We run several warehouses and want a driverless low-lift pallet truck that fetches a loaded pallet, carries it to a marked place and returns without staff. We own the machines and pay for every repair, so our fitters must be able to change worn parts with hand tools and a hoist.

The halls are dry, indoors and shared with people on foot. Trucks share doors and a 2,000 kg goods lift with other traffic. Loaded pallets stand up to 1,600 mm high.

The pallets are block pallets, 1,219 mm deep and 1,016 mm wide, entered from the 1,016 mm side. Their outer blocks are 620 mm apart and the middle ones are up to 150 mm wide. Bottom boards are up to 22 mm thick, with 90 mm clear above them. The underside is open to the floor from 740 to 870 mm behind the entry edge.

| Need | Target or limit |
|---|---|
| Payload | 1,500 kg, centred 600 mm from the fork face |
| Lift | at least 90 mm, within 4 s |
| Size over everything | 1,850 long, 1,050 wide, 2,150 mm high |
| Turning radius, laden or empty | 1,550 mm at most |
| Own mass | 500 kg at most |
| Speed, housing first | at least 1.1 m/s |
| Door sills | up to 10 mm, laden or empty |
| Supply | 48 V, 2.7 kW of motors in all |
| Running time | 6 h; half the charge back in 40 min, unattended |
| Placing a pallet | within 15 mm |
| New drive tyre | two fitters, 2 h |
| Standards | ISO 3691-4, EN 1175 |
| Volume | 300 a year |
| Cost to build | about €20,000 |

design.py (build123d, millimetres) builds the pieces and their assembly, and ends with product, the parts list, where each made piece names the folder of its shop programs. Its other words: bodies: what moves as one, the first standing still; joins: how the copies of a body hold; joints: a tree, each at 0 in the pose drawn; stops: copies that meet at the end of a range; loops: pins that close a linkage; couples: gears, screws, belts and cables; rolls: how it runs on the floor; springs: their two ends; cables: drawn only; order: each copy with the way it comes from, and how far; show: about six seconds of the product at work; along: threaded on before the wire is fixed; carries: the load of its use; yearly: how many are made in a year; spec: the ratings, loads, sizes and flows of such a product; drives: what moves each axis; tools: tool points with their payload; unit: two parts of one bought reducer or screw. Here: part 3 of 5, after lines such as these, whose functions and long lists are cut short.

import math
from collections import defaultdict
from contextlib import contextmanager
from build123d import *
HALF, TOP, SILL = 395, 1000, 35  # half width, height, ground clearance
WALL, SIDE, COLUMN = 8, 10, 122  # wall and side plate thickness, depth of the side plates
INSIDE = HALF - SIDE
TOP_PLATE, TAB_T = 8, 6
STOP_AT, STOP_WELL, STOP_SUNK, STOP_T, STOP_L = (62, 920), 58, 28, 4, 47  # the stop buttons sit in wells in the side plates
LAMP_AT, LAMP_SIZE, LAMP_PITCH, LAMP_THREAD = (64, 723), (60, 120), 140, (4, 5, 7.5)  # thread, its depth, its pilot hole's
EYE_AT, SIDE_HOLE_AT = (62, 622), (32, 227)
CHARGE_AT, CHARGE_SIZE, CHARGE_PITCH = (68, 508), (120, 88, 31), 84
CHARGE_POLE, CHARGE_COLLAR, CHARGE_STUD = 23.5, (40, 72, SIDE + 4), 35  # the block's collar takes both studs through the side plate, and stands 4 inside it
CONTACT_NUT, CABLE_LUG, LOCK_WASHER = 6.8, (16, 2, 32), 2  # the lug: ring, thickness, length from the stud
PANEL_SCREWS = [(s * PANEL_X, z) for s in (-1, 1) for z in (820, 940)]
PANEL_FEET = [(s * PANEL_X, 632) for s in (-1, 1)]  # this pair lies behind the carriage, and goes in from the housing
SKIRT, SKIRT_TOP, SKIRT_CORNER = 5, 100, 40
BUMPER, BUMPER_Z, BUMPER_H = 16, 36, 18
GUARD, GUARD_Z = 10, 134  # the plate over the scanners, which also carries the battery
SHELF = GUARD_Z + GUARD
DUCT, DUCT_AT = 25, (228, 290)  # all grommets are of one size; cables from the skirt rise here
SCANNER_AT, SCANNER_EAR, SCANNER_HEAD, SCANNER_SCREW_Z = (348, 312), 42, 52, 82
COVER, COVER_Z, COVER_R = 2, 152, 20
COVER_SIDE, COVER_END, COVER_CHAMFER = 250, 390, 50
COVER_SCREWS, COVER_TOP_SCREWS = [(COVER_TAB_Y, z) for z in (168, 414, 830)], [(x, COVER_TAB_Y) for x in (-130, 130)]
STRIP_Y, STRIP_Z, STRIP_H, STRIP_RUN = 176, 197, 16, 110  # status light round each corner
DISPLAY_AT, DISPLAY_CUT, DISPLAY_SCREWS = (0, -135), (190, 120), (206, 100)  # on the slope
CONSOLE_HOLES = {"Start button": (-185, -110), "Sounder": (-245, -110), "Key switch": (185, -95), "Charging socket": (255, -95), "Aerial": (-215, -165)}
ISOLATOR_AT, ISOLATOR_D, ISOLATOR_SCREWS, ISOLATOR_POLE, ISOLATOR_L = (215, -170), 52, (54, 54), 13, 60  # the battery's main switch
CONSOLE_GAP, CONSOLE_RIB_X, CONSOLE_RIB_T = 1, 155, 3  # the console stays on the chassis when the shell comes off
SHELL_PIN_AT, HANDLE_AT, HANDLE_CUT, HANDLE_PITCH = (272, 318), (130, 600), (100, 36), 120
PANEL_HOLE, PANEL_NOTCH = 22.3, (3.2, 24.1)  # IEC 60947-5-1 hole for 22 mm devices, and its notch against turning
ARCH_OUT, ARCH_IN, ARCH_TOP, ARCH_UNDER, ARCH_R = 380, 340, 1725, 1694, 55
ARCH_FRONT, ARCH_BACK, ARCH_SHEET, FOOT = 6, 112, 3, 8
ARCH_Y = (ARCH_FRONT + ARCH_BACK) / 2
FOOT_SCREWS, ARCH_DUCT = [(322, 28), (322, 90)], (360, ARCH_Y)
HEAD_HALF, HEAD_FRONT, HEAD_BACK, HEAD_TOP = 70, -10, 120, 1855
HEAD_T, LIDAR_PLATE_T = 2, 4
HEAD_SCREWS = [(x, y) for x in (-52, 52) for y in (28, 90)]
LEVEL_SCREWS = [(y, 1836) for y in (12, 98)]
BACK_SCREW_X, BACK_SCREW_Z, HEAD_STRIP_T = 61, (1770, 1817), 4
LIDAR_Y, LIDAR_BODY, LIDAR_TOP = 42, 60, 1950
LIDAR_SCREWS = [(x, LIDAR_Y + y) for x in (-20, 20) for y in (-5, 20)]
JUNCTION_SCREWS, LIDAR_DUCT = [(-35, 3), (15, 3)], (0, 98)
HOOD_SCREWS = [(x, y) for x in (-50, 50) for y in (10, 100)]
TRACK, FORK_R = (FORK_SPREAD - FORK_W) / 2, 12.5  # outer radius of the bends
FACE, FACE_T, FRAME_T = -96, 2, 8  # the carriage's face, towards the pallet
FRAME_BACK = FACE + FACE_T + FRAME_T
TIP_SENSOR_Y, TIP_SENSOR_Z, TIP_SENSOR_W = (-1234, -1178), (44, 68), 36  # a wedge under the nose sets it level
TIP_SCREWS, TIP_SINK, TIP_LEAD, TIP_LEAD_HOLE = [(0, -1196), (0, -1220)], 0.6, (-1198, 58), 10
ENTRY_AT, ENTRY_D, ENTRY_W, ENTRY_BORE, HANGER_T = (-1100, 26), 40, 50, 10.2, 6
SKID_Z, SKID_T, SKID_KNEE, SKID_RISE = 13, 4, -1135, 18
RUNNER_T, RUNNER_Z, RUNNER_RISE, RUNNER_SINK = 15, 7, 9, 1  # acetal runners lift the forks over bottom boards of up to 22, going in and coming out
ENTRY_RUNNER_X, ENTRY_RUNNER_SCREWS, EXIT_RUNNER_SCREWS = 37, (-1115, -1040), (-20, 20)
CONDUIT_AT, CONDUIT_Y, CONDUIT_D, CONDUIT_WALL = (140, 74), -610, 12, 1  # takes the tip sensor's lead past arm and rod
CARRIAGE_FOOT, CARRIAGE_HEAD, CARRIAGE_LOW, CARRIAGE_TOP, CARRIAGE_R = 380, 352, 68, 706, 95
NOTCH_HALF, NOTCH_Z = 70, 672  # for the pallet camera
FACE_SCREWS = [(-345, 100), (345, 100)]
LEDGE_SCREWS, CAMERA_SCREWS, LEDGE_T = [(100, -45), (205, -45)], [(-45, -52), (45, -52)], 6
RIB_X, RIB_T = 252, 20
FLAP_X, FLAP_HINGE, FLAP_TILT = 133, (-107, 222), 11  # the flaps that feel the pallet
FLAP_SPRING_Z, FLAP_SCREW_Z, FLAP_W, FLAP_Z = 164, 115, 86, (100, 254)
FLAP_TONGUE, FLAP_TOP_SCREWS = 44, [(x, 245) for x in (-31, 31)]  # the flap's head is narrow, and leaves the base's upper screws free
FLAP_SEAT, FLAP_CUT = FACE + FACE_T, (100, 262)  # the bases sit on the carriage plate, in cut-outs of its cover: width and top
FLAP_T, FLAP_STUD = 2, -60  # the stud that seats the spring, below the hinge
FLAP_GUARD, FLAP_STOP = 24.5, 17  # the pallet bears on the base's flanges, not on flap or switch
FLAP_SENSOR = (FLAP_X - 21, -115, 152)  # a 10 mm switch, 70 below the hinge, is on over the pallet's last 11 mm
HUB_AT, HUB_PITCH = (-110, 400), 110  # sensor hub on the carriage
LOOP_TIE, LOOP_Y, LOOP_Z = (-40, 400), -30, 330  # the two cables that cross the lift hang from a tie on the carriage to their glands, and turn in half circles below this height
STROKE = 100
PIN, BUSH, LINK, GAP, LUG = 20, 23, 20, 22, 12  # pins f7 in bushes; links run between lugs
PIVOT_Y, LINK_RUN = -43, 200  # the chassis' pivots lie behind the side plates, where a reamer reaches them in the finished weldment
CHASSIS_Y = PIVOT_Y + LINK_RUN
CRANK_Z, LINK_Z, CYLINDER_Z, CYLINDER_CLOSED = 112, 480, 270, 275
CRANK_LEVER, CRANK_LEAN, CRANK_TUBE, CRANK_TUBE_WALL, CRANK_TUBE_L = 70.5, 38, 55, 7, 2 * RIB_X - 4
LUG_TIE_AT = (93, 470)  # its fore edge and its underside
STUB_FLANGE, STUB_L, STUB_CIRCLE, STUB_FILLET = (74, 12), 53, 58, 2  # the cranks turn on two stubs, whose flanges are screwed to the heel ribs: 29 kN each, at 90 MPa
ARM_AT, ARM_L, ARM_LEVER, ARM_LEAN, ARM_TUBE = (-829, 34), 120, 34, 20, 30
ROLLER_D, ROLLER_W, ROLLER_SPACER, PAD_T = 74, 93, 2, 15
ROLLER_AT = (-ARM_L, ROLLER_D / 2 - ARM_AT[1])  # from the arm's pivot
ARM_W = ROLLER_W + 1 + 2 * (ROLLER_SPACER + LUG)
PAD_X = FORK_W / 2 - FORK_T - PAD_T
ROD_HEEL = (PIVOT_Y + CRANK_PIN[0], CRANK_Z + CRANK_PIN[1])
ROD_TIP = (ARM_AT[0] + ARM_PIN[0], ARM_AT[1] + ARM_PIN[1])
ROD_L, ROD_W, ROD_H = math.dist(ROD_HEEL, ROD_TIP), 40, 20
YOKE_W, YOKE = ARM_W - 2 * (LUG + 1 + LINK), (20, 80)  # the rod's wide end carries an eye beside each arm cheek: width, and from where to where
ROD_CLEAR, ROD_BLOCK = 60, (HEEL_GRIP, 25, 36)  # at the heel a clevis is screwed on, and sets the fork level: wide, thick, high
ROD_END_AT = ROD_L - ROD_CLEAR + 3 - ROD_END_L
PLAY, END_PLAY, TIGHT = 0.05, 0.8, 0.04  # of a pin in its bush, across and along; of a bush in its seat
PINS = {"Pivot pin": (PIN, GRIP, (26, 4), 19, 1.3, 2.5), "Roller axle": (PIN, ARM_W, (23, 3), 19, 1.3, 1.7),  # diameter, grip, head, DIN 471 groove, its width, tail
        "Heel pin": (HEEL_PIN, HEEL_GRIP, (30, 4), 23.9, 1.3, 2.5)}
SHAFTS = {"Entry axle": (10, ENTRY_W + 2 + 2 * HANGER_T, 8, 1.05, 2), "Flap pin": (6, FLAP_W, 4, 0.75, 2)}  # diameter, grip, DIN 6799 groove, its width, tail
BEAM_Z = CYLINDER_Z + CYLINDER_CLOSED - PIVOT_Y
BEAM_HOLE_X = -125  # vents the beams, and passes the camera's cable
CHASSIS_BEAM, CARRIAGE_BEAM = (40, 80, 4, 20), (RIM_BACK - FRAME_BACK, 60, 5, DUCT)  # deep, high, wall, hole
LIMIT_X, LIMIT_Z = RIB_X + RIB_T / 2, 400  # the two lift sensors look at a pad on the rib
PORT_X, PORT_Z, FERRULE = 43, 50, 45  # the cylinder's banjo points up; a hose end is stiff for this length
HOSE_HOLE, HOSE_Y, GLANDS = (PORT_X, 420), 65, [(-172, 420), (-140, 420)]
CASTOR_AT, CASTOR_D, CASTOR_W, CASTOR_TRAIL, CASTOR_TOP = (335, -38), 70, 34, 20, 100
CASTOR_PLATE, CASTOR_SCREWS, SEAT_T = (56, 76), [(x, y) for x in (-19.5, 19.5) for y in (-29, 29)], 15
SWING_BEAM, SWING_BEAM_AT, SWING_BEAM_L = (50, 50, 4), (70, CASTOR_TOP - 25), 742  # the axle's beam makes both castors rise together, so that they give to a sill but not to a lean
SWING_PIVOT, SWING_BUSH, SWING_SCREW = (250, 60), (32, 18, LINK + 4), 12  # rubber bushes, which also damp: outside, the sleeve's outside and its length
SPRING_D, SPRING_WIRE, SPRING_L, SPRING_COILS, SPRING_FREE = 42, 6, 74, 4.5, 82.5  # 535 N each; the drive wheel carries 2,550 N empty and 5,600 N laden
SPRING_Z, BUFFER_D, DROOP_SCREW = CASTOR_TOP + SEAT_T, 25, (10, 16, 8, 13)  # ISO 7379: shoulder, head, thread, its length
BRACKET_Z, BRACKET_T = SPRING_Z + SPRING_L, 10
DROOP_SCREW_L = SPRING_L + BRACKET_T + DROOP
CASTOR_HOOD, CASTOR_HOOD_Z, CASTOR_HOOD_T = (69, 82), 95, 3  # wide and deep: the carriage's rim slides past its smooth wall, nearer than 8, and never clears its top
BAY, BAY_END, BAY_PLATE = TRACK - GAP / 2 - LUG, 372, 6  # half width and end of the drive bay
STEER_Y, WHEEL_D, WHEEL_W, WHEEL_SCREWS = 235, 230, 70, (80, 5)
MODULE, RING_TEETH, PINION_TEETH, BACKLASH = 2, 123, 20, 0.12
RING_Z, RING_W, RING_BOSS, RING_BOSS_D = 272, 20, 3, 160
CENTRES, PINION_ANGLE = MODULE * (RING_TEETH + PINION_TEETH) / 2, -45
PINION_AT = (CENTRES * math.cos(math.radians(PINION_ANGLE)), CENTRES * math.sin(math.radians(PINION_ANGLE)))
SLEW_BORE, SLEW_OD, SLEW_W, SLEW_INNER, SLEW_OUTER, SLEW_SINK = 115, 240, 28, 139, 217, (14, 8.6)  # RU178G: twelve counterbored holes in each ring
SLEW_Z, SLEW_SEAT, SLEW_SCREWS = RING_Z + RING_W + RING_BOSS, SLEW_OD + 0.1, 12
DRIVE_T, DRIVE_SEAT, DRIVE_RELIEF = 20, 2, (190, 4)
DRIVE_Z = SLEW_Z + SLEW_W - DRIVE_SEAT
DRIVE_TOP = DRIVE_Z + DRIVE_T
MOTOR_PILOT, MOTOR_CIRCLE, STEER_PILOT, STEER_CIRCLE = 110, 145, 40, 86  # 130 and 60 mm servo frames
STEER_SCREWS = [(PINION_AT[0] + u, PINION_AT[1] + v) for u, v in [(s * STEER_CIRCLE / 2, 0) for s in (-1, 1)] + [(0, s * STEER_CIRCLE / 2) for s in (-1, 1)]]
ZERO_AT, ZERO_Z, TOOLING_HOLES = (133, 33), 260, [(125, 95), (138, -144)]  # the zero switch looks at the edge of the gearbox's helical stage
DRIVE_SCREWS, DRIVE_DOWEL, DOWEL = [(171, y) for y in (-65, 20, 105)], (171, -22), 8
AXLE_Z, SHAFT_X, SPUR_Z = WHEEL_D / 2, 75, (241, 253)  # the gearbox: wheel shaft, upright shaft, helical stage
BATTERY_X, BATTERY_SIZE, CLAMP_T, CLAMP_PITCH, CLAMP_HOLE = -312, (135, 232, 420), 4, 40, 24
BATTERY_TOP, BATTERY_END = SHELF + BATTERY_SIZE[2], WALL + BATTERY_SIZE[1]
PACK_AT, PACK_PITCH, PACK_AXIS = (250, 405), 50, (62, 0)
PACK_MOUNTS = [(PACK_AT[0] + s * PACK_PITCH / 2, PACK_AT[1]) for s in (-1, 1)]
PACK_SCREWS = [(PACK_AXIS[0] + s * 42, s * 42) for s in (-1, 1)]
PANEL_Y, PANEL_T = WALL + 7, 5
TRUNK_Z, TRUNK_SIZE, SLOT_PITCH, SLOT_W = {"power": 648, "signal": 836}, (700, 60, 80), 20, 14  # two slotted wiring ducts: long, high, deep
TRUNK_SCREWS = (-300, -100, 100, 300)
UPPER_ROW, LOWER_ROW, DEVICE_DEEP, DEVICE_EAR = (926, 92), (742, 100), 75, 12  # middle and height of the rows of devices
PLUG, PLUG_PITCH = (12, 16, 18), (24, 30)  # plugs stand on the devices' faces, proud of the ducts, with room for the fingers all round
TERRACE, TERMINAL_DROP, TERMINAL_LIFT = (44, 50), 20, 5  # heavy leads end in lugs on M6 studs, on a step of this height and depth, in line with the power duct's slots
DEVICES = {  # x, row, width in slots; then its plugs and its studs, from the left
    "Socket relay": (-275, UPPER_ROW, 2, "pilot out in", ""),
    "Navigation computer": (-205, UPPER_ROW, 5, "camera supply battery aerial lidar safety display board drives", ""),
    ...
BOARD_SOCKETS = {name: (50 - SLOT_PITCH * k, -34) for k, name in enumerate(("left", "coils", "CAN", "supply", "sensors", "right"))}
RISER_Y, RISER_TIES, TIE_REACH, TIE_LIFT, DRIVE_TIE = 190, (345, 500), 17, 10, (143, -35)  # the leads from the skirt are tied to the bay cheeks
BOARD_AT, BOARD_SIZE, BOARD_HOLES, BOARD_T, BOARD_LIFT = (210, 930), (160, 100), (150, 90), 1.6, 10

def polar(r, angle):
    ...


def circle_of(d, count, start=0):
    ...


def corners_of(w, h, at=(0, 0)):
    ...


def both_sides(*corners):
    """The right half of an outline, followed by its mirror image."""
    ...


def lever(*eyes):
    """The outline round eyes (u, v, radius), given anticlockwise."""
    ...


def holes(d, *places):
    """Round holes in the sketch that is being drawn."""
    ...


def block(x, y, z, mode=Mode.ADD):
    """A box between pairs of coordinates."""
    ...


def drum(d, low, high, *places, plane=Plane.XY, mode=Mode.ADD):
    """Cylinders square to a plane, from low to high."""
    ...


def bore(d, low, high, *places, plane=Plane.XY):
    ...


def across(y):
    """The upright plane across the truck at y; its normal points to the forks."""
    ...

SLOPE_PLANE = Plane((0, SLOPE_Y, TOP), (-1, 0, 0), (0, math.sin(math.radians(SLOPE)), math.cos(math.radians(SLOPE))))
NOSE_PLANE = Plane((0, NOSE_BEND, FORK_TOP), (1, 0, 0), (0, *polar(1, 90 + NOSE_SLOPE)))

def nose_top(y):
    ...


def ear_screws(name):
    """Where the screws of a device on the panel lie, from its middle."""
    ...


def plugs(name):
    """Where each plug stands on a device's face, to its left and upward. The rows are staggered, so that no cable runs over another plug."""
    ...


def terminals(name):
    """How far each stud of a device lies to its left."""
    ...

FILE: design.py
def make_cable_lug():
    """Lies on z = 0, with its barrel along +x."""
    ring, thick, long = CABLE_LUG
    with BuildPart() as lug:
        with BuildSketch():
            add(lever((0, 0, ring / 2), (16, 0, 4.5)))
            holes(8.4, (0, 0))
        extrude(amount=thick)
        drum(9.5, 14, long, (0, 4.5), plane=Plane.YZ)  # crimped, under shrink sleeve
    return lug.part


def make_terminal_cap():
    """Stands on the block's collar, grips the stud's end, and covers both nuts and the lug."""
    tip, long = CHARGE_STUD - CHARGE_COLLAR[2], CABLE_LUG[2]
    with BuildPart() as cap:
        drum(22, 0, tip + 2)
        block((0, long), (-9.5, 9.5), (0, tip - 2))
        bore(18, 0, tip - 3)
        block((0, long), (-7.5, 7.5), (0, tip - 4), Mode.SUBTRACT)
        bore(7.6, 0, tip)
    return cap.part


def make_panel_body(head, high, length):
    """A 22 mm panel device: its collar stands on z = 0."""
    with BuildPart() as body:
        drum(head, 0, high)
        fillet(body.edges().group_by(Axis.Z)[-1], min(high / 3, 6))
        drum(22, -length, 0)
    return body.part


def make_stop_body():
    with BuildPart() as body:
        add(make_panel_body(29.5, 11, STOP_L))
        block((0, PANEL_NOTCH[1] - PANEL_HOLE / 2 - 0.3), (-1.5, 1.5), (-STOP_T, -0.6))  # key
    return body.part


def make_stop_legend():
    with BuildPart() as legend:
        drum(STOP_WELL - 2, 0, 0.5)
        Hole(PANEL_HOLE / 2)
        block((0, PANEL_NOTCH[1] - PANEL_HOLE / 2), (-PANEL_NOTCH[0] / 2, PANEL_NOTCH[0] / 2), (0, 0.5), Mode.SUBTRACT)
    return legend.part


def make_stop_head():
    with BuildPart() as head:
        drum(20, 11, 20)
        drum(40, 20, 39)
        fillet(head.edges().group_by(Axis.Z)[-1], 6)
        bore(4, 20, 39, *circle_of(42, 12))  # flutes for the fingertips
    return head.part


def make_key():
    with BuildPart() as key:
        drum(19, 9, 11)
        block((-4, 4), (-1.25, 1.25), (11, 24))
        drum(22, -1.25, 1.25, (0, 31), plane=Plane.XZ)
    return key.part


def make_display():
    with BuildPart() as display:
        with BuildSketch():
            RectangleRounded(DISPLAY_SCREWS[0] + 16, DISPLAY_CUT[1] + 24, 8)
        extrude(amount=9)
        block((-77, 77), (-45, 45), (8.5, 9), Mode.SUBTRACT)
        block((-DISPLAY_CUT[0] / 2 + 1, DISPLAY_CUT[0] / 2 - 1), (-DISPLAY_CUT[1] / 2 + 1, DISPLAY_CUT[1] / 2 - 1), (-30, 0))
        bore(4, 0, 7.5, *corners_of(*DISPLAY_SCREWS))
    return display.part


def make_proximity_switch(length):
    """M12 x 1, with its sensing face on z = 0, looking along +z."""
    with BuildPart() as switch:
        drum(12, -length, 0)
        chamfer(switch.edges().filter_by(GeomType.CIRCLE), 0.6)
    return switch.part


def make_tip_sensor():
    """Looks straight ahead, 34 above a 22 mm bottom board."""
    (front, _), (low, top) = TIP_SENSOR_Y, TIP_SENSOR_Z
    with BuildPart() as sensor:
        block((-TIP_SENSOR_W / 2, TIP_SENSOR_W / 2), TIP_SENSOR_Y, TIP_SENSOR_Z)
        fillet(sensor.edges().filter_by(Axis.Y), 2)
        bore(4, top - 10, top, *TIP_SCREWS)
        drum(10, 0, 1, *both_sides((8, (low + top) / 2)), plane=across(front))  # sender and receiver
    return sensor.part


def make_camera():
    with BuildPart() as camera:
        with BuildSketch(across(-62)):
            with Locations((0, 16)):
                RectangleRounded(128, 32, 8)
        extrude(amount=31)
        block((-55, 55), (-62, -45), (0, 4))
        bore(4.5, 0, 4, *CAMERA_SCREWS)
        bore(14, 92, 93, (-42, 16), (-10, 16), (42, 16), plane=Plane.XZ)  # lenses and projector
    return camera.part


def make_sensor_hub():
    with BuildPart() as hub:
        with BuildSketch():
            RectangleRounded(50, HUB_PITCH + 16, 5)
            holes(4.5, (0, -HUB_PITCH / 2), (0, HUB_PITCH / 2))
        extrude(amount=4)
        block((-25, 25), (-46, 46), (4, 26))
    return hub.part


# ================================================================ Where each copy lies, in the order of assembly
UP, DOWN, RIGHT, LEFT, REAR, FORE = (0, 0, 1), (0, 0, -1), (1, 0, 0), (-1, 0, 0), (0, 1, 0), (0, -1, 0)
SIDES = {"left": -1, "right": 1}
AT, BODIES, JOINS, ORDER = defaultdict(list), defaultdict(list, chassis=[]), [], [[]]
SCREWS = {}


def facing(point, way, x_dir=None):
    """A place whose z axis points that way."""
    return Plane(point, x_dir or ((0, 1, 0) if abs(way[0]) > 0.9 else (1, 0, 0)), way).location


def copy_of(piece, place, body):
    AT[piece].append(place)
    BODIES[body].append(name := f"{piece}-{len(AT[piece])}")
    return name


def step(copies, way=None, travel=150):
    """way: where the copies come from, or a list of straight moves from their place outward."""
    how = {"path": way} if isinstance(way, list) else {"from": [round(v, 4) for v in way], "travel": travel} if way else {}
    ORDER[-1].append({"put": copies, **how})


def put(piece, place=Pos(), way=None, travel=150, body="chassis", **joined):
    """Puts one copy on from that way; joined names the copies that it is welded, pressed or glued to."""
    name = copy_of(piece, place, body)
    step([name], way, travel)
    JOINS.extend([name, other, how] for how, others in joined.items() for other in others)
    return name


def put_unit(parts, place, way=None, travel=150):
    """Puts on a bought unit; parts: piece, body and, if it lies apart, its place in the unit."""
    names = [copy_of(piece, place * (own[0] if own else Pos()), body) for piece, body, *own in parts]
    step(names, way, travel)
    return names


def screw_in(kind, d, length, points, way, body="chassis", path=None):
    SCREWS[piece := f"{kind} screw M{d}x{length}"] = (kind, d, length)
    step([copy_of(piece, facing(p, way), body) for p in points], path or way, length + 5)


def clip_on(clip, pin, at, way, body):
    groove = facing(Vector(at) + Vector(way) * 0.02, way)
    if clip.lower().endswith("circlip"):
        put(clip, groove, way, 5, body, snap=[pin])  # a split ring, drawn closed
    else:  # an E-clip is pushed on from the side
        put(clip, groove, tuple(groove.y_axis.direction), 15, body)


def pin_in(piece, middle, way, body, clip="Circlip"):
    """A headed pin that comes from that way, and the circlip on its far end."""
    grip = PINS[piece][1]
    name = put(piece, facing(Vector(middle) + Vector(way) * grip / 2, way), way, grip + 8, body)
    clip_on(clip, name, Vector(middle) - Vector(way) * (grip / 2 + END_PLAY), tuple(-v for v in way), body)


def shaft_in(piece, middle, way, clip):
    """A shaft across the carriage, with a clip on each end."""
    grip = SHAFTS[piece][1]
    name = put(piece, facing(middle, way), way, grip + 8, "carriage")
    for end in (LEFT, RIGHT):
        clip_on(clip, name, Vector(middle) + Vector(end) * (grip + END_PLAY) / 2, end, "carriage")


def bush_in(host, middle, body, way=None, bush="Bush"):
    put(bush, facing(Vector(middle) - Vector(LINK / 2, 0, 0), RIGHT), way or (RIGHT if middle[0] > 0 else LEFT), 25, body, press=[host])


def line_hole(host, mouth, way, body="chassis"):
    put("Cable bush", facing(mouth, way), way, 18, body, press=[host])


def switch_in(piece, face, way, nut_at, body):
    """A proximity switch that is screwed in from behind, and its lock nut."""
    back = tuple(-v for v in way)
    put(piece, facing(face, way), back, 100, body)
    put("Switch nut", facing(Vector(face) - Vector(way) * nut_at, back), back, 40, body)


def flipped(side, z, thickness):
    """For a level plate of the right side: on the left it lies upside down."""
    return Pos(0, 0, z) if side > 0 else Pos(0, 0, z + thickness) * Rot(0, 180, 0)


def stop_seat(side):
    return facing((side * (HALF - STOP_SUNK), *STOP_AT), (side, 0, 0), UP)


def tie_on(point, way, x_dir=None, body="chassis"):
    put("Cable tie", facing(point, way, x_dir), way, 30, body)
    screw_in("Button", 5, 8, [tuple(Vector(point) + Vector(way) * 2)], way, body)


def sink_in(length, places, way):
    step([copy_of(f"Countersunk screw M4x{length}", place, "carriage") for place in places], way, length + 8)


@contextmanager
def group(name):
    ORDER.append([])
    yield
    steps = ORDER.pop()
    ORDER[-1].append({"group": name, "steps": steps})

def weld_chassis():
    """The pivots are reamed when the last seam has cooled: their lines pass behind the side plates and over the guard plate, or before the wall."""
    wall, cheeks, sides = put("Wall"), {}, {}
    for s in (-1, 1):
        put("Short lug", Pos(s * (GAP + LUG) / 2, PIVOT_Y, CYLINDER_Z) * Rot(0, 0, 180), FORE, weld=[wall])
    beam = put("Chassis beam", Pos(0, WALL + CHASSIS_BEAM[0] / 2, CYLINDER_Z - 20), REAR, weld=[wall])
    for s in (-1, 1):
        cheeks[s] = put("Bay cheek", Pos(s * (BAY + LUG / 2), 0, 0), REAR, 400, weld=[wall, beam])
        put("Drive ledge", Pos(0, STEER_Y, 0) * flipped(s, DRIVE_Z - DRIVE_T, DRIVE_T), (-s, 0, 0), 60, weld=[cheeks[s]])
        tie = put("Lug tie", flipped(s, LUG_TIE_AT[1], LUG), (s, 0, 0), 60, weld=[cheeks[s]])
        put("Long lug", Pos(s * (TRACK + (GAP + LUG) / 2), 0, 0), UP, weld=[wall, tie])
    end = put("Bay plate", Pos(), REAR, weld=cheeks.values())
    for side, s in SIDES.items():
        with group(f"{side} side plate"):
            sides[s] = put(f"{side.title()} side plate", Pos(s * INSIDE, 0, 0))
            put("Stop bracket", stop_seat(s), (-s, 0, 0), weld=[sides[s]])
            for y, z in COVER_SCREWS:
                put("Cover tab", Pos(s * (HALF - COVER - TAB_T / 2), y, z), REAR, weld=[sides[s]])
        step([f"@{side} side plate"], (s, 0, 0))
        JOINS.append([sides[s], wall, "weld"])
        hood = put("Castor hood", Pos(s * CASTOR_AT[0], 0, 0) * flipped(s, CASTOR_HOOD_Z, BRACKET_Z - CASTOR_HOOD_Z), FORE, weld=[wall])
        put("Castor bracket", Pos(s * CASTOR_AT[0], 0, BRACKET_Z), FORE, weld=[wall, hood])
    top = put("Top plate", Pos(0, 0, TOP - TOP_PLATE), UP, weld=[wall, *sides.values()])
    for x, y in COVER_TOP_SCREWS:
        put("Cover tab", Pos(x, y, TOP - COVER - TAB_T / 2) * Rot(0, 90, 0), REAR, weld=[top])
    guard = put("Guard plate", Pos(0, 0, GUARD_Z), REAR, 450, weld=[wall, end, *sides.values(), *cheeks.values()])
    for s in (-1, 1):
        put("Crank lug", Pos(s * (TRACK + (GAP + LUG) / 2), 0, 0), [[0, 0, 60], [0, 400, 0]], weld=[wall, guard])
    lid = put("Skirt lid", Pos(0, 0, SKIRT_TOP - SKIRT), REAR, 350, weld=[end, *cheeks.values()])
    put("Skirt", Pos(0, 0, SILL), REAR, 350, weld=[lid, *sides.values()])


def fit_castors():
    """The axle comes up from below and is screwed to the bay cheeks; the droop screws then draw the springs tight."""
    axle, sleeve = "castor axle", SWING_BUSH[2]
    over = lambda s, z, points=((0, 0),): [(s * CASTOR_AT[0] + x, CASTOR_AT[1] + y, z) for x, y in points]
    pivots = {s: facing((s * (BAY - sleeve / 2), *SWING_PIVOT), RIGHT) for s in (-1, 1)}
    with group(axle):
        beam = put("Castor beam", Pos(0, *SWING_BEAM_AT), body=axle)
        arms = {s: put("Castor arm", Pos(pivot.position), (s, 0, 0), 220, axle, weld=[beam]) for s, pivot in pivots.items()}
        for s in (-1, 1):
            put("Castor seat", Pos(*over(s, CASTOR_TOP)[0]), UP, body=axle, weld=[beam])
        for side, s in SIDES.items():
            bush, _ = put_unit([("Axle bush", axle, Pos(0, 0, -LINK / 2)), ("Axle bush sleeve", "chassis", Pos(0, 0, -sleeve / 2))], pivots[s], (s, 0, 0), 30)
            JOINS.append([bush, arms[s], "press"])
            wheel = facing((0, -CASTOR_TRAIL, CASTOR_D / 2), RIGHT)
            put_unit([("Castor plate", axle), ("Castor fork", f"{side} castor"), ("Castor hub", f"{side} castor wheel", wheel), ("Castor tyre", f"{side} castor wheel", wheel)], Pos(*over(s, 0)[0]), DOWN)
            screw_in("Cap", 8, 25, over(s, SPRING_Z, CASTOR_SCREWS), UP, axle)
            for piece in ("Castor buffer", "Castor spring"):
                put(piece, Pos(*over(s, SPRING_Z)[0]), UP, SPRING_L + 10, axle)
    step([f"@{axle}"], DOWN, 220)
    for k, s in enumerate(SIDES.values()):
        screw_in("Cap", SWING_SCREW, 35, [(s * (BAY - sleeve), *SWING_PIVOT)], (-s, 0, 0))
        put("Droop screw", Pos(*over(s, SPRING_Z)[0]), UP, DROOP_SCREW_L + 15, axle, press=[f"Castor buffer-{k + 1}"])


def build_drive():
    axis, top, plate = Pos(0, STEER_Y, 0), Pos(0, STEER_Y, DRIVE_TOP), "chassis"
    around = lambda points, z: [(x, STEER_Y + y, z) for x, y in points]
    on_axle = lambda x: facing((x, 0, AXLE_Z), RIGHT)
    put_unit([("Gearbox case", "steering"), ("Gearbox input", "traction rotor"), ("Gearbox upright shaft", "upright shaft", Pos(SHAFT_X, 0, 0)), ("Gearbox output", "wheel", on_axle(0)),
              ("Wheel shaft seal", "steering", on_axle(26)), *[("Wheel shaft bearing", "steering", on_axle(x)) for x in (30, 87)],
              *[("Upright shaft bearing", "steering", Pos(SHAFT_X, 0, z)) for z in (190, 222)], ("Input bearing", "steering", Pos(0, 0, 260)), ("Coupling bearing", "steering", Pos(0, 0, 298)),
              ("Coupling spider", "traction rotor"), ("Coupling hub", "traction rotor")], axis)
    put("Steering gear", axis * Pos(0, 0, RING_Z) * Rot(0, 0, PINION_ANGLE), UP, body="steering")
    with group("slewing ring"):
        put("Drive plate", axis * Pos(0, 0, DRIVE_Z), body=plate)
        put_unit([("Slewing inner ring", "steering"), ("Slewing outer ring", plate)], axis * Pos(0, 0, SLEW_Z), DOWN)
        screw_in("Cap", 8, 30, around(circle_of(SLEW_OUTER, SLEW_SCREWS, 15), SLEW_Z + SLEW_SINK[1]), DOWN, plate)
    step(["@slewing ring"], UP)
    screw_in("Cap", 8, 55, around(circle_of(SLEW_INNER, SLEW_SCREWS), SLEW_Z + SLEW_W - SLEW_SINK[1]), UP, "steering", [[0, 0, 90]])
    put_unit([("Drive rim", "wheel"), ("Drive tyre", "wheel")], axis * on_axle(0), LEFT, 250)
    screw_in("Cap", 10, 25, [(-2, STEER_Y + u, AXLE_Z + v) for u, v in circle_of(*WHEEL_SCREWS)], LEFT, "wheel")
    switch_in("Zero switch", around([ZERO_AT], ZERO_Z)[0], DOWN, DRIVE_TOP - ZERO_Z, plate)
    put_unit([("Traction motor case", plate), ("Traction stator", plate, Pos(0, 0, 30)), *[("Traction motor bearing", plate, Pos(0, 0, z)) for z in (2, 150)], ("Brake", plate), ("Traction encoder", plate),
              ("Traction rotor", "traction rotor"), ("Brake disc", "traction rotor", Pos(0, 0, 170.3)), ("Encoder magnet", "traction rotor", Pos(0, 0, 222))], top, UP, 300)
    screw_in("Cap", 8, 25, around(circle_of(MOTOR_CIRCLE, 4, 45), DRIVE_TOP + 12), UP, plate)
    turned = Rot(0, 0, PINION_ANGLE + 180 + 180 / PINION_TEETH)  # a gap faces the ring's tooth
    put_unit([("Steering gearbox", plate), ("Steering motor case", plate), ("Steering stator", plate, Pos(0, 0, 97)), ("Steering encoder", plate),
              ("Steering rotor", "steering rotor"), ("Steering output", "pinion", turned)], top * Pos(*PINION_AT), UP, 300)
    screw_in("Cap", 5, 20, around(STEER_SCREWS, DRIVE_TOP + 8), UP, plate)
    put("Steering pinion", axis * Pos(*PINION_AT, RING_Z - 1) * turned, DOWN, 30, "pinion")
    put("Pinion washer", axis * Pos(*PINION_AT, RING_Z - 3), DOWN, 20, "pinion")
    screw_in("Cap", 6, 12, around([PINION_AT], RING_Z - 3), DOWN, "pinion")
    tie_on(around([DRIVE_TIE], DRIVE_TOP)[0], UP, LEFT)


def hang_drive():
    """The drive comes in from behind, over the bay plate, and is let down onto its dowels; it goes out the same way for a new tyre."""
    for k, (x, y) in enumerate(both_sides(DRIVE_DOWEL)[::-1]):
        put("Dowel", Pos(x, STEER_Y + y, DRIVE_Z - DRIVE_T), UP, 30, press=[f"Drive ledge-{k + 1}"])
    with group("drive"):
        build_drive()
    step(["@drive"], [[0, 0, 160], [0, 320, 0]])
    screw_in("Cap", 10, 35, [(x, STEER_Y + y, DRIVE_TOP) for x, y in both_sides(*DRIVE_SCREWS)], UP)


def weld_carriage():
    on = dict(body="carriage")
    plate = put("Carriage plate", **on)
    beam = put("Carriage beam", Pos(0, FRAME_BACK + CARRIAGE_BEAM[0] / 2, BEAM_Z + CARRIAGE_BEAM[1] / 2), REAR, weld=[plate], **on)
    put("Camera shelf", Pos(0, 0, NOTCH_Z - LEDGE_T), UP, weld=[plate], **on)
    for side, s in SIDES.items():
        put("Beam lug", Pos(s * (GAP + LUG) / 2, PIVOT_Y, CYLINDER_Z + CYLINDER_CLOSED) * Rot(-90, 0, 0), REAR, weld=[beam], **on)
        for t in (-1, 1):
            put("Short lug", Pos(s * TRACK + t * (GAP + LUG) / 2, PIVOT_Y, LINK_Z), REAR, weld=[plate], **on)
    for side, s in SIDES.items():
        middle = Pos(s * TRACK, 0, 0)
        with group(f"{side} fork"):
            fork = put("Fork", middle, **on)
            put("Fork conduit", facing((s * CONDUIT_AT[0], CONDUIT_Y, CONDUIT_AT[1]), REAR), DOWN, weld=[fork], **on)
            for t, cheek in ((1, "Right nose cheek"), (-1, "Left nose cheek")):
                put(cheek, middle, DOWN, weld=[fork], **on)
                put("Pivot pad", middle * Pos(t * (PAD_X + PAD_T / 2), *ARM_AT), DOWN, weld=[fork], **on)
            hangers = [put("Skid hanger", middle * Pos(t * (ENTRY_W / 2 + 1 + HANGER_T / 2), 0, 0), DOWN, weld=[fork], **on) for t in (-1, 1)]
            put("Entry skid", middle * Pos(0, 0, SKID_Z), DOWN, weld=hangers, **on)
        step([f"@{side} fork"], FORE)
        JOINS.append([fork, plate, "weld"])
        rib = put("Heel rib", Pos(s * (RIB_X + RIB_T / 2), 0, 0), REAR, 450, weld=[plate, fork, beam], **on)
        put("Cover ledge", flipped(s, CARRIAGE_TOP - FACE_T - LEDGE_T, LEDGE_T), UP, weld=[plate, rib], **on)


def build_rod(line, body):
    """line: from the arm's pin towards the crank's."""
    along = lambda y: line * facing((0, y, 0), REAR)
    heelward = tuple(along(0).z_axis.direction)
    rod = put("Push rod", line, body=body)
    put("Rod end", along(ROD_END_AT), heelward, 60, body, weld=[rod])
    for t in (-1, 1):
        eye = line * Pos(t * (YOKE_W + LINK) / 2, 0, 0)
        bush_in(put("Rod eye", eye, (t, 0, 0), 50, body, weld=[rod]), tuple(eye.position), body, (t, 0, 0))
    start = ROD_L - ROD_CLEAR - ROD_BLOCK[1]
    put("Rod nut", along(start - 10), heelward, 50, body)
    with group(f"{body} clevis"):
        piece = put("Rod block", along(start), body=body)
        eyes = {t: line * Pos(t * (GAP + LINK) / 2, ROD_L, 0) for t in (-1, 1)}
        cheeks = {t: put("Rod cheek", eye * Rot(0, 0, 180), heelward, 50, body, weld=[piece]) for t, eye in eyes.items()}
        for t, eye in eyes.items():
            bush_in(cheeks[t], tuple(eye.position), body, (t, 0, 0), "Heel bush")
    step([f"@{body} clevis"], heelward, 40)


def build_roller_arm(side, s):
    pivot, arm, x = Pos(s * TRACK, *ARM_AT), f"{side} arm", s * TRACK
    roller = (x, ARM_AT[0] + ROLLER_AT[0], ROLLER_D / 2)
    tube = put("Arm tube", pivot * facing((0, 0, 0), RIGHT, UP), body=arm)
    for t in (-1, 1):
        put("Arm cheek", pivot * Pos(t * (ARM_W - LUG) / 2, 0, 0), (t, 0, 0), 60, arm, weld=[tube])
    with group(f"{side} roller"):
        core, _ = put_unit([("Roller core", f"{side} roller"), ("Roller tyre", f"{side} roller")], facing(roller, RIGHT))
        for t in (-1, 1):
            end = facing(Vector(roller) + Vector(t * (ROLLER_W / 2 - 14), 0, 0), (t, 0, 0))
            outer, _ = put_unit([("Roller bearing outer ring", f"{side} roller"), ("Roller bearing inner ring", arm)], end, (t, 0, 0), 30)
            JOINS.append([outer, core, "press"])
    step([f"@{side} roller"], FORE)
    for t in (-1, 1):
        put("Roller spacer", facing(Vector(roller) + Vector(t * ROLLER_W / 2, 0, 0), (t, 0, 0)), FORE, 80, arm)
    pin_in("Roller axle", roller, (s, 0, 0), arm)
    slope = math.degrees(math.atan2(ROD_HEEL[1] - ROD_TIP[1], ROD_HEEL[0] - ROD_TIP[0]))
    with group(f"{side} rod"):
        build_rod(Pos(x, *ROD_TIP) * Rot(slope, 0, 0), f"{side} rod")
    step([f"@{side} rod"], UP, 80)
    pin_in("Roller axle", (x, *ROD_TIP), (-s, 0, 0), arm)


def fit_flap(side, s):
    on, x, front = dict(body="carriage"), s * FLAP_X, FLAP_SEAT - FLAP_T
    pivot = Pos(x, *FLAP_HINGE) * Rot(-FLAP_TILT, 0, 0)
    put("Flap base", Pos(x, FLAP_SEAT, 0), FORE, **on)
    screw_in("Button", 5, 12, [(x + u, front, z) for u, z in [(0, FLAP_SPRING_Z), *FLAP_TOP_SCREWS]], FORE, **on)
    put("Flap stop", facing((x, front, FLAP_SCREW_Z), FORE), FORE, 30, **on)  # backs the flap's lower end against a kick
    screw_in("Button", 5, 25, [(x, front - FLAP_STOP, FLAP_SCREW_Z)], FORE, **on)
    switch_in("Flap switch", (s * FLAP_SENSOR[0], *FLAP_SENSOR[1:]), FORE, FRAME_BACK - FLAP_SENSOR[1], "carriage")
    put("Flap spring", facing((x, front, FLAP_SPRING_Z), FORE), FORE, 50, **on)
    with group(f"{side} flap"):
        piece = put(f"{side.title()} flap", pivot, body=f"{side} flap")
        put("Flap stud", pivot * facing((0, -11, FLAP_STUD), REAR), (0, *polar(-1, -FLAP_TILT)), 20, f"{side} flap", press=[piece])  # clinched: the sheet flows into its groove
    step([f"@{side} flap"], FORE)
    shaft_in("Flap pin", (x, *FLAP_HINGE), (s, 0, 0), "Flap clip")


def build_carriage():
    weld_carriage()
    on = dict(body="carriage")
    for z, way in ((BEAM_Z, DOWN), (BEAM_Z + CARRIAGE_BEAM[1], UP)):
        line_hole("Carriage beam-1", (BEAM_HOLE_X, FRAME_BACK + CARRIAGE_BEAM[0] / 2, z), way, **on)
    with group("cranks"):
        tube = put("Crank tube", Pos(0, PIVOT_Y, CRANK_Z), body="cranks")
        cranks = {s: put("Crank", Pos(s * TRACK, PIVOT_Y, CRANK_Z), (s, 0, 0), 100, "cranks", weld=[tube]) for s in (-1, 1)}
        for s, crank in cranks.items():
            put("Crank bush", facing((s * CRANK_TUBE_L / 2, PIVOT_Y, CRANK_Z), (-s, 0, 0)), (s, 0, 0), 35, "cranks", press=[tube])
            bush_in(crank, (s * TRACK, CHASSIS_Y, CRANK_Z + STROKE / 2), "cranks")
    step(["@cranks"], REAR)
    for s in (-1, 1):
        put("Crank shim", facing((s * RIB_X, PIVOT_Y, CRANK_Z), (-s, 0, 0)), REAR, 60, **on)
        seat = facing((s * (RIB_X + RIB_T), PIVOT_Y, CRANK_Z), (s, 0, 0))
        put("Crank stub", seat, (s, 0, 0), STUB_L + 5, **on)
        screw_in("Cap", 8, 30, [tuple((seat * Pos(*p, STUB_FLANGE[1])).position) for p in circle_of(STUB_CIRCLE, 4, 45)], (s, 0, 0), **on)
    for k, (side, s) in enumerate(SIDES.items()):
        x = s * TRACK
        for n, t in enumerate((1, -1)):
            put("Flanged bush", facing((x + t * PAD_X, *ARM_AT), (-t, 0, 0)), (-t, 0, 0), 25, press=[f"Pivot pad-{2 * k + n + 1}"], **on)
        with group(f"{side} roller arm"):
            build_roller_arm(side, s)
        step([f"@{side} roller arm"], DOWN)
        put("Arm pivot", Pos(x, *ARM_AT) * facing((0, 0, 0), RIGHT, UP), (s, 0, 0), 200, f"{side} arm")
        put("Spring pin", Pos(x, ARM_AT[0], ARM_AT[1] - ARM_TUBE / 2), DOWN, 40, f"{side} arm", press=[f"Arm tube-{k + 1}", f"Arm pivot-{k + 1}"])  # slotted, drawn closed
        pin_in("Heel pin", (x, *ROD_HEEL), (-s, 0, 0), "cranks", "Heel circlip")
        put("Entry roller", facing((x, *ENTRY_AT), RIGHT), DOWN, 50, f"{side} entry roller")
        shaft_in("Entry axle", (x, *ENTRY_AT), (s, 0, 0), "Entry clip")
        for t in (-1, 1):
            for piece, u, y, screws in (("Entry runner", ENTRY_RUNNER_X, 0, ENTRY_RUNNER_SCREWS), ("Exit runner", PAD_X + PAD_T / 2, ARM_AT[0], EXIT_RUNNER_SCREWS)):
                put(piece, Pos(x + t * u, y, 0), DOWN, 60, **on)
                sink_in(12, [facing((x + t * u, y + v, RUNNER_Z + RUNNER_SINK), DOWN) for v in screws], DOWN)
        inner = f"Skid hanger-{2 + k}"
        put("Lead bush", facing((x - s * (ENTRY_W / 2 + 1 + HANGER_T), *TIP_LEAD), (-s, 0, 0)), (-s, 0, 0), 12, press=[inner], **on)
        put("Sensor wedge", Pos(x, 0, TIP_SENSOR_Z[1]), tuple(-NOSE_PLANE.y_dir), 100, **on)
        put("Tip sensor", Pos(x, 0, 0), tuple(-NOSE_PLANE.y_dir), 100, **on)
        sink_in(16, [Pos(x + u, y, nose_top(y) - TIP_SINK) for u, y in TIP_SCREWS], UP)
        fit_flap(side, s)
        with group(f"{side} link"):
            link = put("Guide link", Pos(x, PIVOT_Y, LINK_Z), body=f"{side} link")
            bush_in(link, (x, PIVOT_Y, LINK_Z), f"{side} link")
            bush_in(link, (x, CHASSIS_Y, LINK_Z + STROKE / 2), f"{side} link")
        step([f"@{side} link"], REAR)
        pin_in("Pivot pin", (x, PIVOT_Y, LINK_Z), (-s, 0, 0), "carriage")
    put_unit([("Cylinder barrel", "barrel"), ("Cylinder rod", "piston")], Pos(0, PIVOT_Y, CYLINDER_Z), REAR)
    pin_in("Pivot pin", (0, PIVOT_Y, CYLINDER_Z + CYLINDER_CLOSED), RIGHT, "carriage")
    put("Sensor hub", facing((HUB_AT[0], FRAME_BACK, HUB_AT[1]), REAR, LEFT), REAR, **on)
    screw_in("Cap", 4, 10, [(HUB_AT[0], FRAME_BACK + 4, HUB_AT[1] + s * HUB_PITCH / 2) for s in (-1, 1)], REAR, **on)
    tie_on((LOOP_TIE[0] - TIE_REACH, FRAME_BACK, LOOP_TIE[1]), REAR, LEFT, **on)
    put("Pallet camera", Pos(0, 0, NOTCH_Z), UP, **on)
    screw_in("Cap", 4, 10, [(x, y, NOTCH_Z + 4) for x, y in CAMERA_SCREWS], UP, **on)


def close_carriage():
    on = dict(body="carriage")
    with group("carriage cover"):
        face = put("Carriage face", **on)
        rim = put("Carriage rim", Pos(), REAR, weld=[face], **on)
        put("Carriage lip", Pos(), UP, glue=[rim], **on)  # by its own adhesive back
    step(["@carriage cover"], FORE, 150)
    screw_in("Cap", 5, 10, [(x, y, CARRIAGE_TOP) for x, y in both_sides(*LEDGE_SCREWS)], UP, **on)
    screw_in("Button", 6, 10, [(x, FACE, z) for x, z in FACE_SCREWS], FORE, **on)


def build_arch():
    outer = put("Arch outer strap", Pos(0, ARCH_Y, 0))
    put("Head pad", Pos(0, ARCH_Y, ARCH_TOP - ARCH_SHEET - FOOT), DOWN, 750, weld=[outer])
    front = put("Arch face", Pos(0, ARCH_FRONT + ARCH_SHEET / 2, 0), FORE, weld=[outer])
    inner = put("Arch inner strap", Pos(0, ARCH_Y, 0), REAR, weld=[front])
    back = put("Arch face", Pos(0, ARCH_BACK - ARCH_SHEET / 2, 0), REAR, weld=[outer, inner])
    for s in (-1, 1):
        put("Arch foot", flipped(s, TOP, FOOT), DOWN, weld=[outer, inner, front, back])
    with group("head box"):
        box = put("Head box")
        for s in (-1, 1):
            put("Head strip", Pos(s * BACK_SCREW_X, 0, 0), REAR, weld=[box])
    step(["@head box"], UP)
    screw_in("Cap", 6, 12, [(*p, ARCH_TOP + HEAD_T) for p in HEAD_SCREWS], UP)
    line_hole("Head pad-1", (0, ARCH_Y, ARCH_TOP + HEAD_T), UP)
    with group("lidar"):
        line_hole(put("Lidar plate"), (*LIDAR_DUCT, HEAD_TOP), UP)
        put_unit([("Lidar body", "chassis"), ("Lidar head", "chassis")], Pos(0, LIDAR_Y, HEAD_TOP), UP)
        screw_in("Cap", 4, 10, [(*p, HEAD_TOP - LIDAR_PLATE_T) for p in LIDAR_SCREWS], DOWN)
        put("Lidar junction box", Pos(0, 0, HEAD_TOP - LIDAR_PLATE_T), DOWN)
        screw_in("Cap", 4, 10, [(*p, HEAD_TOP) for p in JUNCTION_SCREWS], UP)
        put("Lidar hood", Pos(), UP)
        screw_in("Button", 4, 6, [(*p, HEAD_TOP + HEAD_T) for p in HOOD_SCREWS], UP)
    step(["@lidar"], UP)
    for s in (-1, 1):
        screw_in("Button", 4, 6, [(s * HEAD_HALF, *p) for p in LEVEL_SCREWS], (s, 0, 0))
    put("Head back", Pos(), REAR)
    screw_in("Button", 4, 6, [(s * BACK_SCREW_X, HEAD_BACK, z) for s in (-1, 1) for z in BACK_SCREW_Z], REAR)


def on_panel(x, z, y=PANEL_Y + PANEL_T):
    return facing((x, y, z), REAR, LEFT)


def build_panel():
    put("Electrical panel")
    for z in TRUNK_Z.values():
        put("Wiring duct", on_panel(0, z), REAR)
        screw_in("Cap", 4, 8, [(x, PANEL_Y + PANEL_T + 2, z) for x in TRUNK_SCREWS], REAR)
    for name, (x, (z, _), *_) in DEVICES.items():
        put(name, on_panel(x, z), REAR)
        screw_in("Cap", 4, 8, [(x + u, PANEL_Y + PANEL_T + 3, z + v) for u, v in ear_screws(name)], REAR)
    corners, lifted = corners_of(*BOARD_HOLES, BOARD_AT), PANEL_Y + PANEL_T + BOARD_LIFT
    step([copy_of("Standoff", on_panel(*p), "chassis") for p in corners], REAR, 20)
    put("IO board", on_panel(*BOARD_AT, lifted), REAR)
    screw_in("Cap", 3, 6, [(x, lifted + BOARD_T, z) for x, z in corners], REAR)


def fit_eyes():
    for s in (-1, 1):
        out, inward = (s, 0, 0), (-s, 0, 0)
        put("Eye bolt", facing((s * HALF, *EYE_AT), out) * Rot(0, 0, s * 22), out, 50)
        put("Eye nut", facing((s * INSIDE, *EYE_AT), inward), inward, 30)


def fit_electrics():
    for s in (-1, 1):
        put("Side lamp", facing((s * INSIDE, *LAMP_AT), (s, 0, 0)), (-s, 0, 0), 60)
        screw_in("Cap", 4, 8, [(s * (INSIDE - 4), LAMP_AT[0], LAMP_AT[1] + t * LAMP_PITCH / 2) for t in (-1, 1)], (-s, 0, 0))
    put("Battery", Pos(BATTERY_X, WALL, SHELF), REAR, 450)
    over = [[0, 0, 40], [0, 400, 0]]
    for y, z in ((BATTERY_END, SHELF), (WALL, BATTERY_TOP)):
        put("Battery clamp", Pos(BATTERY_X, y, z), over)
        pair = [BATTERY_X + s * CLAMP_PITCH / 2 for s in (-1, 1)]
        screw_in("Cap", 6, 12, [(x, y + CLAMP_HOLE, z + CLAMP_T) for x in pair], UP, path=over)
        screw_in("Cap", 6, 12, [(x, y + CLAMP_T, z + CLAMP_HOLE) for x in pair], REAR, path=[[0, 20, 0], *over])
    screw_in("Cap", 8, 10, [(*p, SHELF) for p in both_sides(SHELL_PIN_AT)], UP)  # their heads locate the shell's feet
    with group("panel"):
        build_panel()
    step([copy_of("Panel spacer", facing((x, WALL, z), REAR), "chassis") for x, z in PANEL_SCREWS + PANEL_FEET], REAR, 20)
    step(["@panel"], REAR, 400)
    screw_in("Button", 5, 20, [(x, 0, z) for x, z in PANEL_SCREWS], FORE)
    screw_in("Cap", 5, 20, [(x, PANEL_Y + PANEL_T, z) for x, z in PANEL_FEET], REAR)


def fit_sides():
    for s in (-1, 1):
        out, inward = (s, 0, 0), (-s, 0, 0)
        seat = stop_seat(s)
        put("Stop legend", seat, out, 50)
        put_unit([("Stop button body", "chassis"), ("Stop button head", "chassis")], seat * Pos(0, 0, 0.5), out, 60)
        put("Panel nut", seat * Pos(0, 0, -STOP_T - 6), inward, STOP_L)
    place = facing((HALF, *CHARGE_AT), RIGHT)
    on_stud = lambda t, height: facing((HALF - CHARGE_COLLAR[2] - height, CHARGE_AT[0], CHARGE_AT[1] + t * CHARGE_POLE), LEFT)
    with group("charging plate"):
        put("Charge block", place)
        contacts = {t: put("Charge contact", place * Pos(0, t * CHARGE_POLE, 0), RIGHT, 70) for t in (-1, 1)}
        for t in contacts:
            put("Contact nut", on_stud(t, 0), LEFT, 30)
    step(["@charging plate"], RIGHT)
    screw_in("Cap", 6, 30, [(HALF + CHARGE_SIZE[2] - 10, CHARGE_AT[0] + t * CHARGE_PITCH / 2, CHARGE_AT[1]) for t in (-1, 1)], RIGHT)
    for t, contact in contacts.items():  # the lug is clamped between two nuts, so no plastic lies in its joint
        put("Cable lug", on_stud(t, CONTACT_NUT), LEFT, 30)
        put("Lock washer", on_stud(t, CONTACT_NUT + CABLE_LUG[1]), LEFT, 30)
        put("Contact nut", on_stud(t, CONTACT_NUT + CABLE_LUG[1] + LOCK_WASHER), LEFT, 30)
        put("Terminal cap", on_stud(t, 0), LEFT, 30, press=[contact])


def fit_skirt():
    line_hole("Wall-1", (HOSE_HOLE[0], 0, HOSE_HOLE[1]), FORE)
    step([copy_of("Cable gland", facing((x, WALL, z), REAR), "chassis") for x, z in GLANDS], REAR, 15)
    for s in (-1, 1):
        line_hole("Skirt lid-1", (s * DUCT_AT[0], DUCT_AT[1], SKIRT_TOP - SKIRT), DOWN)
        line_hole("Guard plate-1", (s * DUCT_AT[0], DUCT_AT[1], SHELF), UP)
        line_hole("Top plate-1", (s * ARCH_DUCT[0], ARCH_DUCT[1], TOP - TOP_PLATE), DOWN)
        x, y = SCANNER_AT
        put_unit([("Scanner body", "chassis"), ("Scanner head", "chassis")], Pos(s * x, y, SKIRT_TOP - SKIRT) * Rot(0, 0, 0 if s > 0 else 90), DOWN)
        screw_in("Cap", 5, 10, [(s * u, v, SKIRT_TOP - SKIRT - 5) for u, v in ((x - SCANNER_EAR, y), (x, y - SCANNER_EAR))], DOWN)
        screw_in("Button", 5, 12, [(s * HALF, y, SCANNER_SCREW_Z)], (s, 0, 0))
        for z in RISER_TIES:
            tie_on((s * (BAY + LUG), RISER_Y + TIE_REACH, z), (s, 0, 0))
    put("Bumper", Pos(0, 0, BUMPER_Z), REAR, 350, glue=["Skirt-1"])  # by its own adhesive back


def fit_power_pack():
    for z in (LIMIT_Z, LIMIT_Z + STROKE):  # the two switches that end the lift
        switch_in("Proximity switch", (LIMIT_X, -10, z), FORE, 10 + WALL, "chassis")
    place = Pos(BAY + LUG, *PACK_AT)
    with group("power pack"):
        put("Pack manifold", place)
        put("Pack valve", place, RIGHT, 30)
        for piece, s in (("Pack motor", 1), ("Pack tank", -1)):
            put(piece, place, (0, 0, s), 180)
            screw_in("Cap", 6, 20, [tuple((place * Pos(*p, s * 38)).position) for p in PACK_SCREWS], (0, 0, s))
    step(["@power pack"], REAR, 300)
    step([copy_of("Countersunk screw M10x30", facing((BAY, *p), LEFT), "chassis") for p in PACK_MOUNTS], LEFT, 35)  # flush, so that the drive lifts past them


def build_console():
    top, normal = put("Cover top"), tuple(SLOPE_PLANE.z_dir)
    for s in (-1, 1):
        put("Console rib", Pos(s * CONSOLE_RIB_X, 0, 0), DOWN, weld=[top])
    on_slope = lambda point, height=0: SLOPE_PLANE.location * Pos(*point, height)
    below = tuple(-v for v in normal)
    put("Display", on_slope(DISPLAY_AT), normal, 60)
    screw_in("Cap", 4, 8, [tuple(on_slope(p, -COVER).position) for p in corners_of(*DISPLAY_SCREWS, DISPLAY_AT)], below)
    put_unit([("Isolator body", "chassis"), ("Isolator knob", "chassis")], on_slope(ISOLATOR_AT), normal, ISOLATOR_L + 10)
    screw_in("Cap", 4, 8, [tuple(on_slope(p, -COVER).position) for p in corners_of(*ISOLATOR_SCREWS, ISOLATOR_AT)], below)
    for name, point in CONSOLE_HOLES.items():
        put_unit([(name, "chassis"), *[("Key", "chassis")] * (name == "Key switch")], on_slope(point), normal, 60)
        put("Panel nut", on_slope(point, -COVER - 6), below, 50)


def build_shell():
    shell, (x, z) = put("Cover shell"), HANDLE_AT
    for s in (-1, 1):
        put("Shell foot", flipped(s, SHELF, COVER_Z - SHELF), DOWN, weld=[shell])
        put("Light strip", Pos(0, 0, STRIP_Z) * Rot(0, 0 if s > 0 else 180, 0), (-s * math.cos(math.radians(COVER_CHAMFER / 2)), -math.sin(math.radians(COVER_CHAMFER / 2)), 0), 60, glue=[shell])
        put("Handle", facing((s * x, COVER_END - COVER, z), REAR), FORE, 50)
        screw_in("Button", 4, 6, [(s * x + t * HANDLE_PITCH / 2, COVER_END, z) for t in (-1, 1)], REAR)


weld_chassis()
fit_eyes()
fit_skirt()
fit_castors()
with group("carriage"):
    build_carriage()
step(["@carriage"], FORE, 300)
pin_in("Pivot pin", (0, PIVOT_Y, CYLINDER_Z), RIGHT, "chassis")
for sign in (-1, 1):
    for height in (CRANK_Z, LINK_Z):
        pin_in("Pivot pin", (sign * TRACK, CHASSIS_Y, height + STROKE / 2), (-sign, 0, 0), "chassis")
close_carriage()
fit_power_pack()
hang_drive()
fit_electrics()
fit_sides()
with group("arch"):
    build_arch()
step(["@arch"], UP)
screw_in("Button", 8, 16, [(x, y, TOP + FOOT) for x, y in both_sides(*FOOT_SCREWS)], UP)
with group("console"):
    build_console()
step(["@console"], REAR, 60)

screw_in("Button", 5, 8, [(*p, TOP) for p in COVER_TOP_SCREWS], UP)
with group("shell"):
    build_shell()
step(["@shell"], REAR, 400)
for sign in (-1, 1):
    screw_in("Button", 5, 8, [(sign * HALF, *p) for p in COVER_SCREWS], (sign, 0, 0))


CABLES = []


def lay(d, colour, *route, bend=3.3):
    """A cable along a line of corners, rounded to bend diameters, or to a corner's fourth number. A body's name in the route holds for the points after it."""
    body, corners, radii = "chassis", [], []
    for item in route:
        if isinstance(item, str):
            body = item
        else:
            corners.append((body, Vector(item[:3])))
            radii.append(item[3] if len(item) > 3 else bend * d)
    ways = [(b[1] - a[1]).normalized() for a, b in zip(corners, corners[1:])]
    through = [(*corners[0], ways[0])]
    for (body, point), radius, before, after in zip(corners[1:], radii[1:], ways, ways[1:]):
        reach = max(radius * math.tan(math.radians(before.get_angle(after)) / 2), 2)
        through += [(body, point - before * reach, before), (body, point + after * reach, after)]
    through.append((*corners[-1], ways[-1]))
    CABLES.append({"d": d, "finish": f"{colour} rubber", "through": [[b, [round(v, 2) for v in p], [round(v, 3) for v in w]] for b, p, w in through]})


def plug(name, word, off=24):
    """The start of a cable at a device on the panel: downward from a stud's lug, or from a plug, off which it stands a little."""
    x, (z, high), *_ = DEVICES[name]
    if word in terminals(name):
        return [(x - terminals(name)[word], PANEL_Y + PANEL_T + TERRACE[1] + TERMINAL_LIFT, z - high / 2)]
    u, v = plugs(name)[word]
    return [(x - u, PANEL_Y + PANEL_T + DEVICE_DEEP + PLUG[2] + more, z + v) for more in (0, off)]


def on_board(socket, k=1):
    """The start of one of up to three cables that share a plug of the I/O board."""
    (x, z), (u, v), level = BOARD_AT, BOARD_SOCKETS[socket], 60 + 10 * k
    beside = x - u + 4 * (k - 1)
    return [(beside, PANEL_Y + PANEL_T + BOARD_LIFT + BOARD_T, z + v), (beside, level, z + v), *[(x - u, level, z + v - 17)] * (k != 1)]


def ducted(d, colour, duct, a, b):
    """Each route ends above or below a slot of the duct, or clear of its open side; between the two the cable lies in the duct, in one of seven lanes."""
    lane, z, rim = 3 * len(CABLES) % 7 - 3, TRUNK_Z[duct], PANEL_Y + PANEL_T + TRUNK_SIZE[2]
    slit = z + (len(CABLES) % 3 - 1) * (7 - d / 2)
    entry = lambda x, y, _: [(x, y, z + lane * (12 - d))] if y < rim else [(x, y, slit), (x, rim - 48 + 7 * lane, slit)]
    lay(d, colour, *a, *([*entry(*a[-1]), *entry(*b[-1])[::-1]] if a[-1][:2] != b[-1][:2] else []), *reversed(b))


def link(d, colour, duct, a, b):
    ducted(d, colour, duct, plug(*a), plug(*b))


def riser(side, u, v, level):
    """From the skirt's grommet along the bay cheek, through its ties, and over the guide link to a slot."""
    x, y = side * (BAY + LUG + TIE_LIFT + u), RISER_Y + v
    return [(x, 250, 178 - v), (x, y, 178 - v), (x, y, 594 - v), (side * 200, level, 594 - v)]


def from_console(d, colour, point, deep, name, word):
    lay(d, colour, *behind(point, deep), *plug(name, word, 45)[::-1])


def behind(point, deep):
    """The start of a cable under the console."""
    return [tuple(SLOPE_PLANE.from_local_coords((*point, -d))) for d in (deep, deep + 35)]


def lay_power():
    poles, top = [(ISOLATOR_AT[0] + s * ISOLATOR_POLE, ISOLATOR_AT[1]) for s in (1, -1)], (WALL + 125, BATTERY_TOP + 22)
    lay(9, "red", (BATTERY_X + 24, *top), (BATTERY_X + 24, top[0], 630), *behind(poles[0], ISOLATOR_L)[::-1])
    ducted(9, "red", "power", [*behind(poles[1], ISOLATOR_L), (-200, 150, 720)], plug("Main fuse", "battery"))
    ducted(9, "black", "power", [(BATTERY_X + 55, top[0] + 5, top[1])], plug("Minus bar", "battery"))
    u, v = CONSOLE_HOLES["Charging socket"]
    for colour, point, end in zip(("yellow", "black", "red", "grey"), corners_of(9, 9, (u, v)), (("Safety controller", "socket"), ("Minus bar", "socket"), ("Socket relay", "out"), ("Socket relay", "pilot"))):
        from_console(4, colour, point, 40, *end)
    for d, a, b in ((9, ("Main fuse", "contactor"), ("Main contactor", "in")), (9, ("Main contactor", "out"), ("Branch fuse", "in")), (9, ("Branch fuse", "traction"), ("Traction drive", "plus")),
                    (5, ("Branch fuse", "steering"), ("Steering drive", "plus")), (7, ("Branch fuse", "pump"), ("Pump contactor", "in")), (7, ("Main fuse", "charge"), ("Charge contactor", "fuse"))):
        link(d, "red", "power", a, b)
    for d, word, end in ((9, "traction", ("Traction drive", "minus")), (5, "steering", ("Steering drive", "minus")), (7, "plate", ("Charge contactor", "bar"))):
        link(d, "black", "power", ("Minus bar", word), end)
    link(5, "black", "signal", ("Minus bar", "converter"), ("Converter", "minus"))
    for d, a, b in ((5, ("Main fuse", "converter"), ("Converter", "plus")), (4, ("Main fuse", "socket"), ("Socket relay", "in")),
                    (4, ("Main fuse", "precharge"), ("Precharge relay", "before")), (4, ("Branch fuse", "precharge"), ("Precharge relay", "after"))):
        link(d, "red", "signal", a, b)
    y, z = PACK_AT[0] - 60, PACK_AT[1] + 164
    ducted(7, "red", "power", [(260, y, z), (260, 30, z)], plug("Pump contactor", "out"))
    ducted(7, "black", "power", [(280, y, z), (280, 50, z)], plug("Minus bar", "pump"))
    x, y = HALF - CHARGE_COLLAR[2] - CONTACT_NUT - 4.5, CHARGE_AT[0] + CABLE_LUG[2]
    for colour, word, z in (("red", "plus", CHARGE_AT[1] + CHARGE_POLE), ("black", "minus", CHARGE_AT[1] - CHARGE_POLE)):
        end = plug("Charge contactor", word)[0]
        lay(7, colour, (x, y, z), (x, y + 28, z), (end[0], y + 28, z), (*end[:2], z + 55), end)
    y, z = STEER_Y - 85, DRIVE_TOP + 140
    for phase in "UVW":
        end = plug("Traction drive", phase)[0]
        lay(7, "orange", (end[0] - 20, y, z), (end[0] - 20, y - 15, z), (*end[:2], z), end)
    ducted(7, "orange", "power", [(PINION_AT[0] + 14, STEER_Y + PINION_AT[1] - 44, DRIVE_TOP + 160), (120, 34, DRIVE_TOP + 160)], plug("Steering drive", "motor"))
    x, z = BAY + LUG + PACK_AXIS[0], HOSE_HOLE[1]
    lay(9, "black", "barrel", (PORT_X, PIVOT_Y, CYLINDER_Z + PORT_Z + FERRULE), "chassis", (PORT_X, PIVOT_Y, z), (PORT_X, HOSE_Y, z), (x, HOSE_Y, z), (x, PACK_AT[0] - 62 - FERRULE, z), bend=5.5)  # the oil hose


def lay_controls():
    computer, safety = "Navigation computer", "Safety controller"
    for word, name in (("computer", computer), ("safety", safety), ("traction", "Traction drive"), ("steering", "Steering drive")):  # 24 V
        link(5, "red", "signal", ("Converter", word), (name, "supply"))
    ducted(5, "red", "signal", on_board("supply"), plug("Converter", "board"))
    ducted(5, "purple", "signal", on_board("CAN"), plug(computer, "board"))
    link(5, "purple", "signal", (computer, "drives"), ("Traction drive", "computer"))
    link(5, "purple", "signal", ("Traction drive", "steering"), ("Steering drive", "traction"))
    ducted(5, "purple", "signal", [(BATTERY_X - 28, WALL + 76, BATTERY_TOP + 14)], plug(computer, "battery"))
    link(5, "grey", "signal", (computer, "safety"), (safety, "computer"))
    for word, target in (("contactor", ("Main contactor", "coil")), ("precharge", ("Precharge relay", "coil")), ("pump", ("Pump contactor", "coil")),
                         ("traction", ("Traction drive", "torque_off")), ("steering", ("Steering drive", "torque_off"))):
        link(4, "yellow", "signal", (safety, word), target)
    ducted(4, "grey", "signal", on_board("coils", 0), plug(safety, "board"))  # the calls to lift and to lower
    ducted(4, "grey", "signal", on_board("coils"), plug("Charge contactor", "coil"))
    x = BAY + LUG + 139
    ducted(5, "grey", "signal", [(x, PACK_AT[0], PACK_AT[1] + 36), (x, PACK_AT[0], 580), (340, 90, 580)], plug(safety, "valve"))
    for k, z in enumerate((LIMIT_Z, LIMIT_Z + STROKE)):
        ducted(4, "grey", "signal", [(LIMIT_X, 30, z), (LIMIT_X, 48, z), (340, 40 + 10 * k, z)], on_board("sensors", k))
    (x, y), (u, v), z = (ZERO_AT[0], STEER_Y + ZERO_AT[1]), (DRIVE_TIE[0] + TIE_REACH, STEER_Y + DRIVE_TIE[1]), DRIVE_TOP + TIE_LIFT
    ducted(4, "grey", "signal", [(x, y, ZERO_Z + 95), (x, y, 390), (u, v + 45, 390), (u, v + 25, z), (u, 45, z), (u, 45, 595), (200, 45, 595)], on_board("sensors", 2))
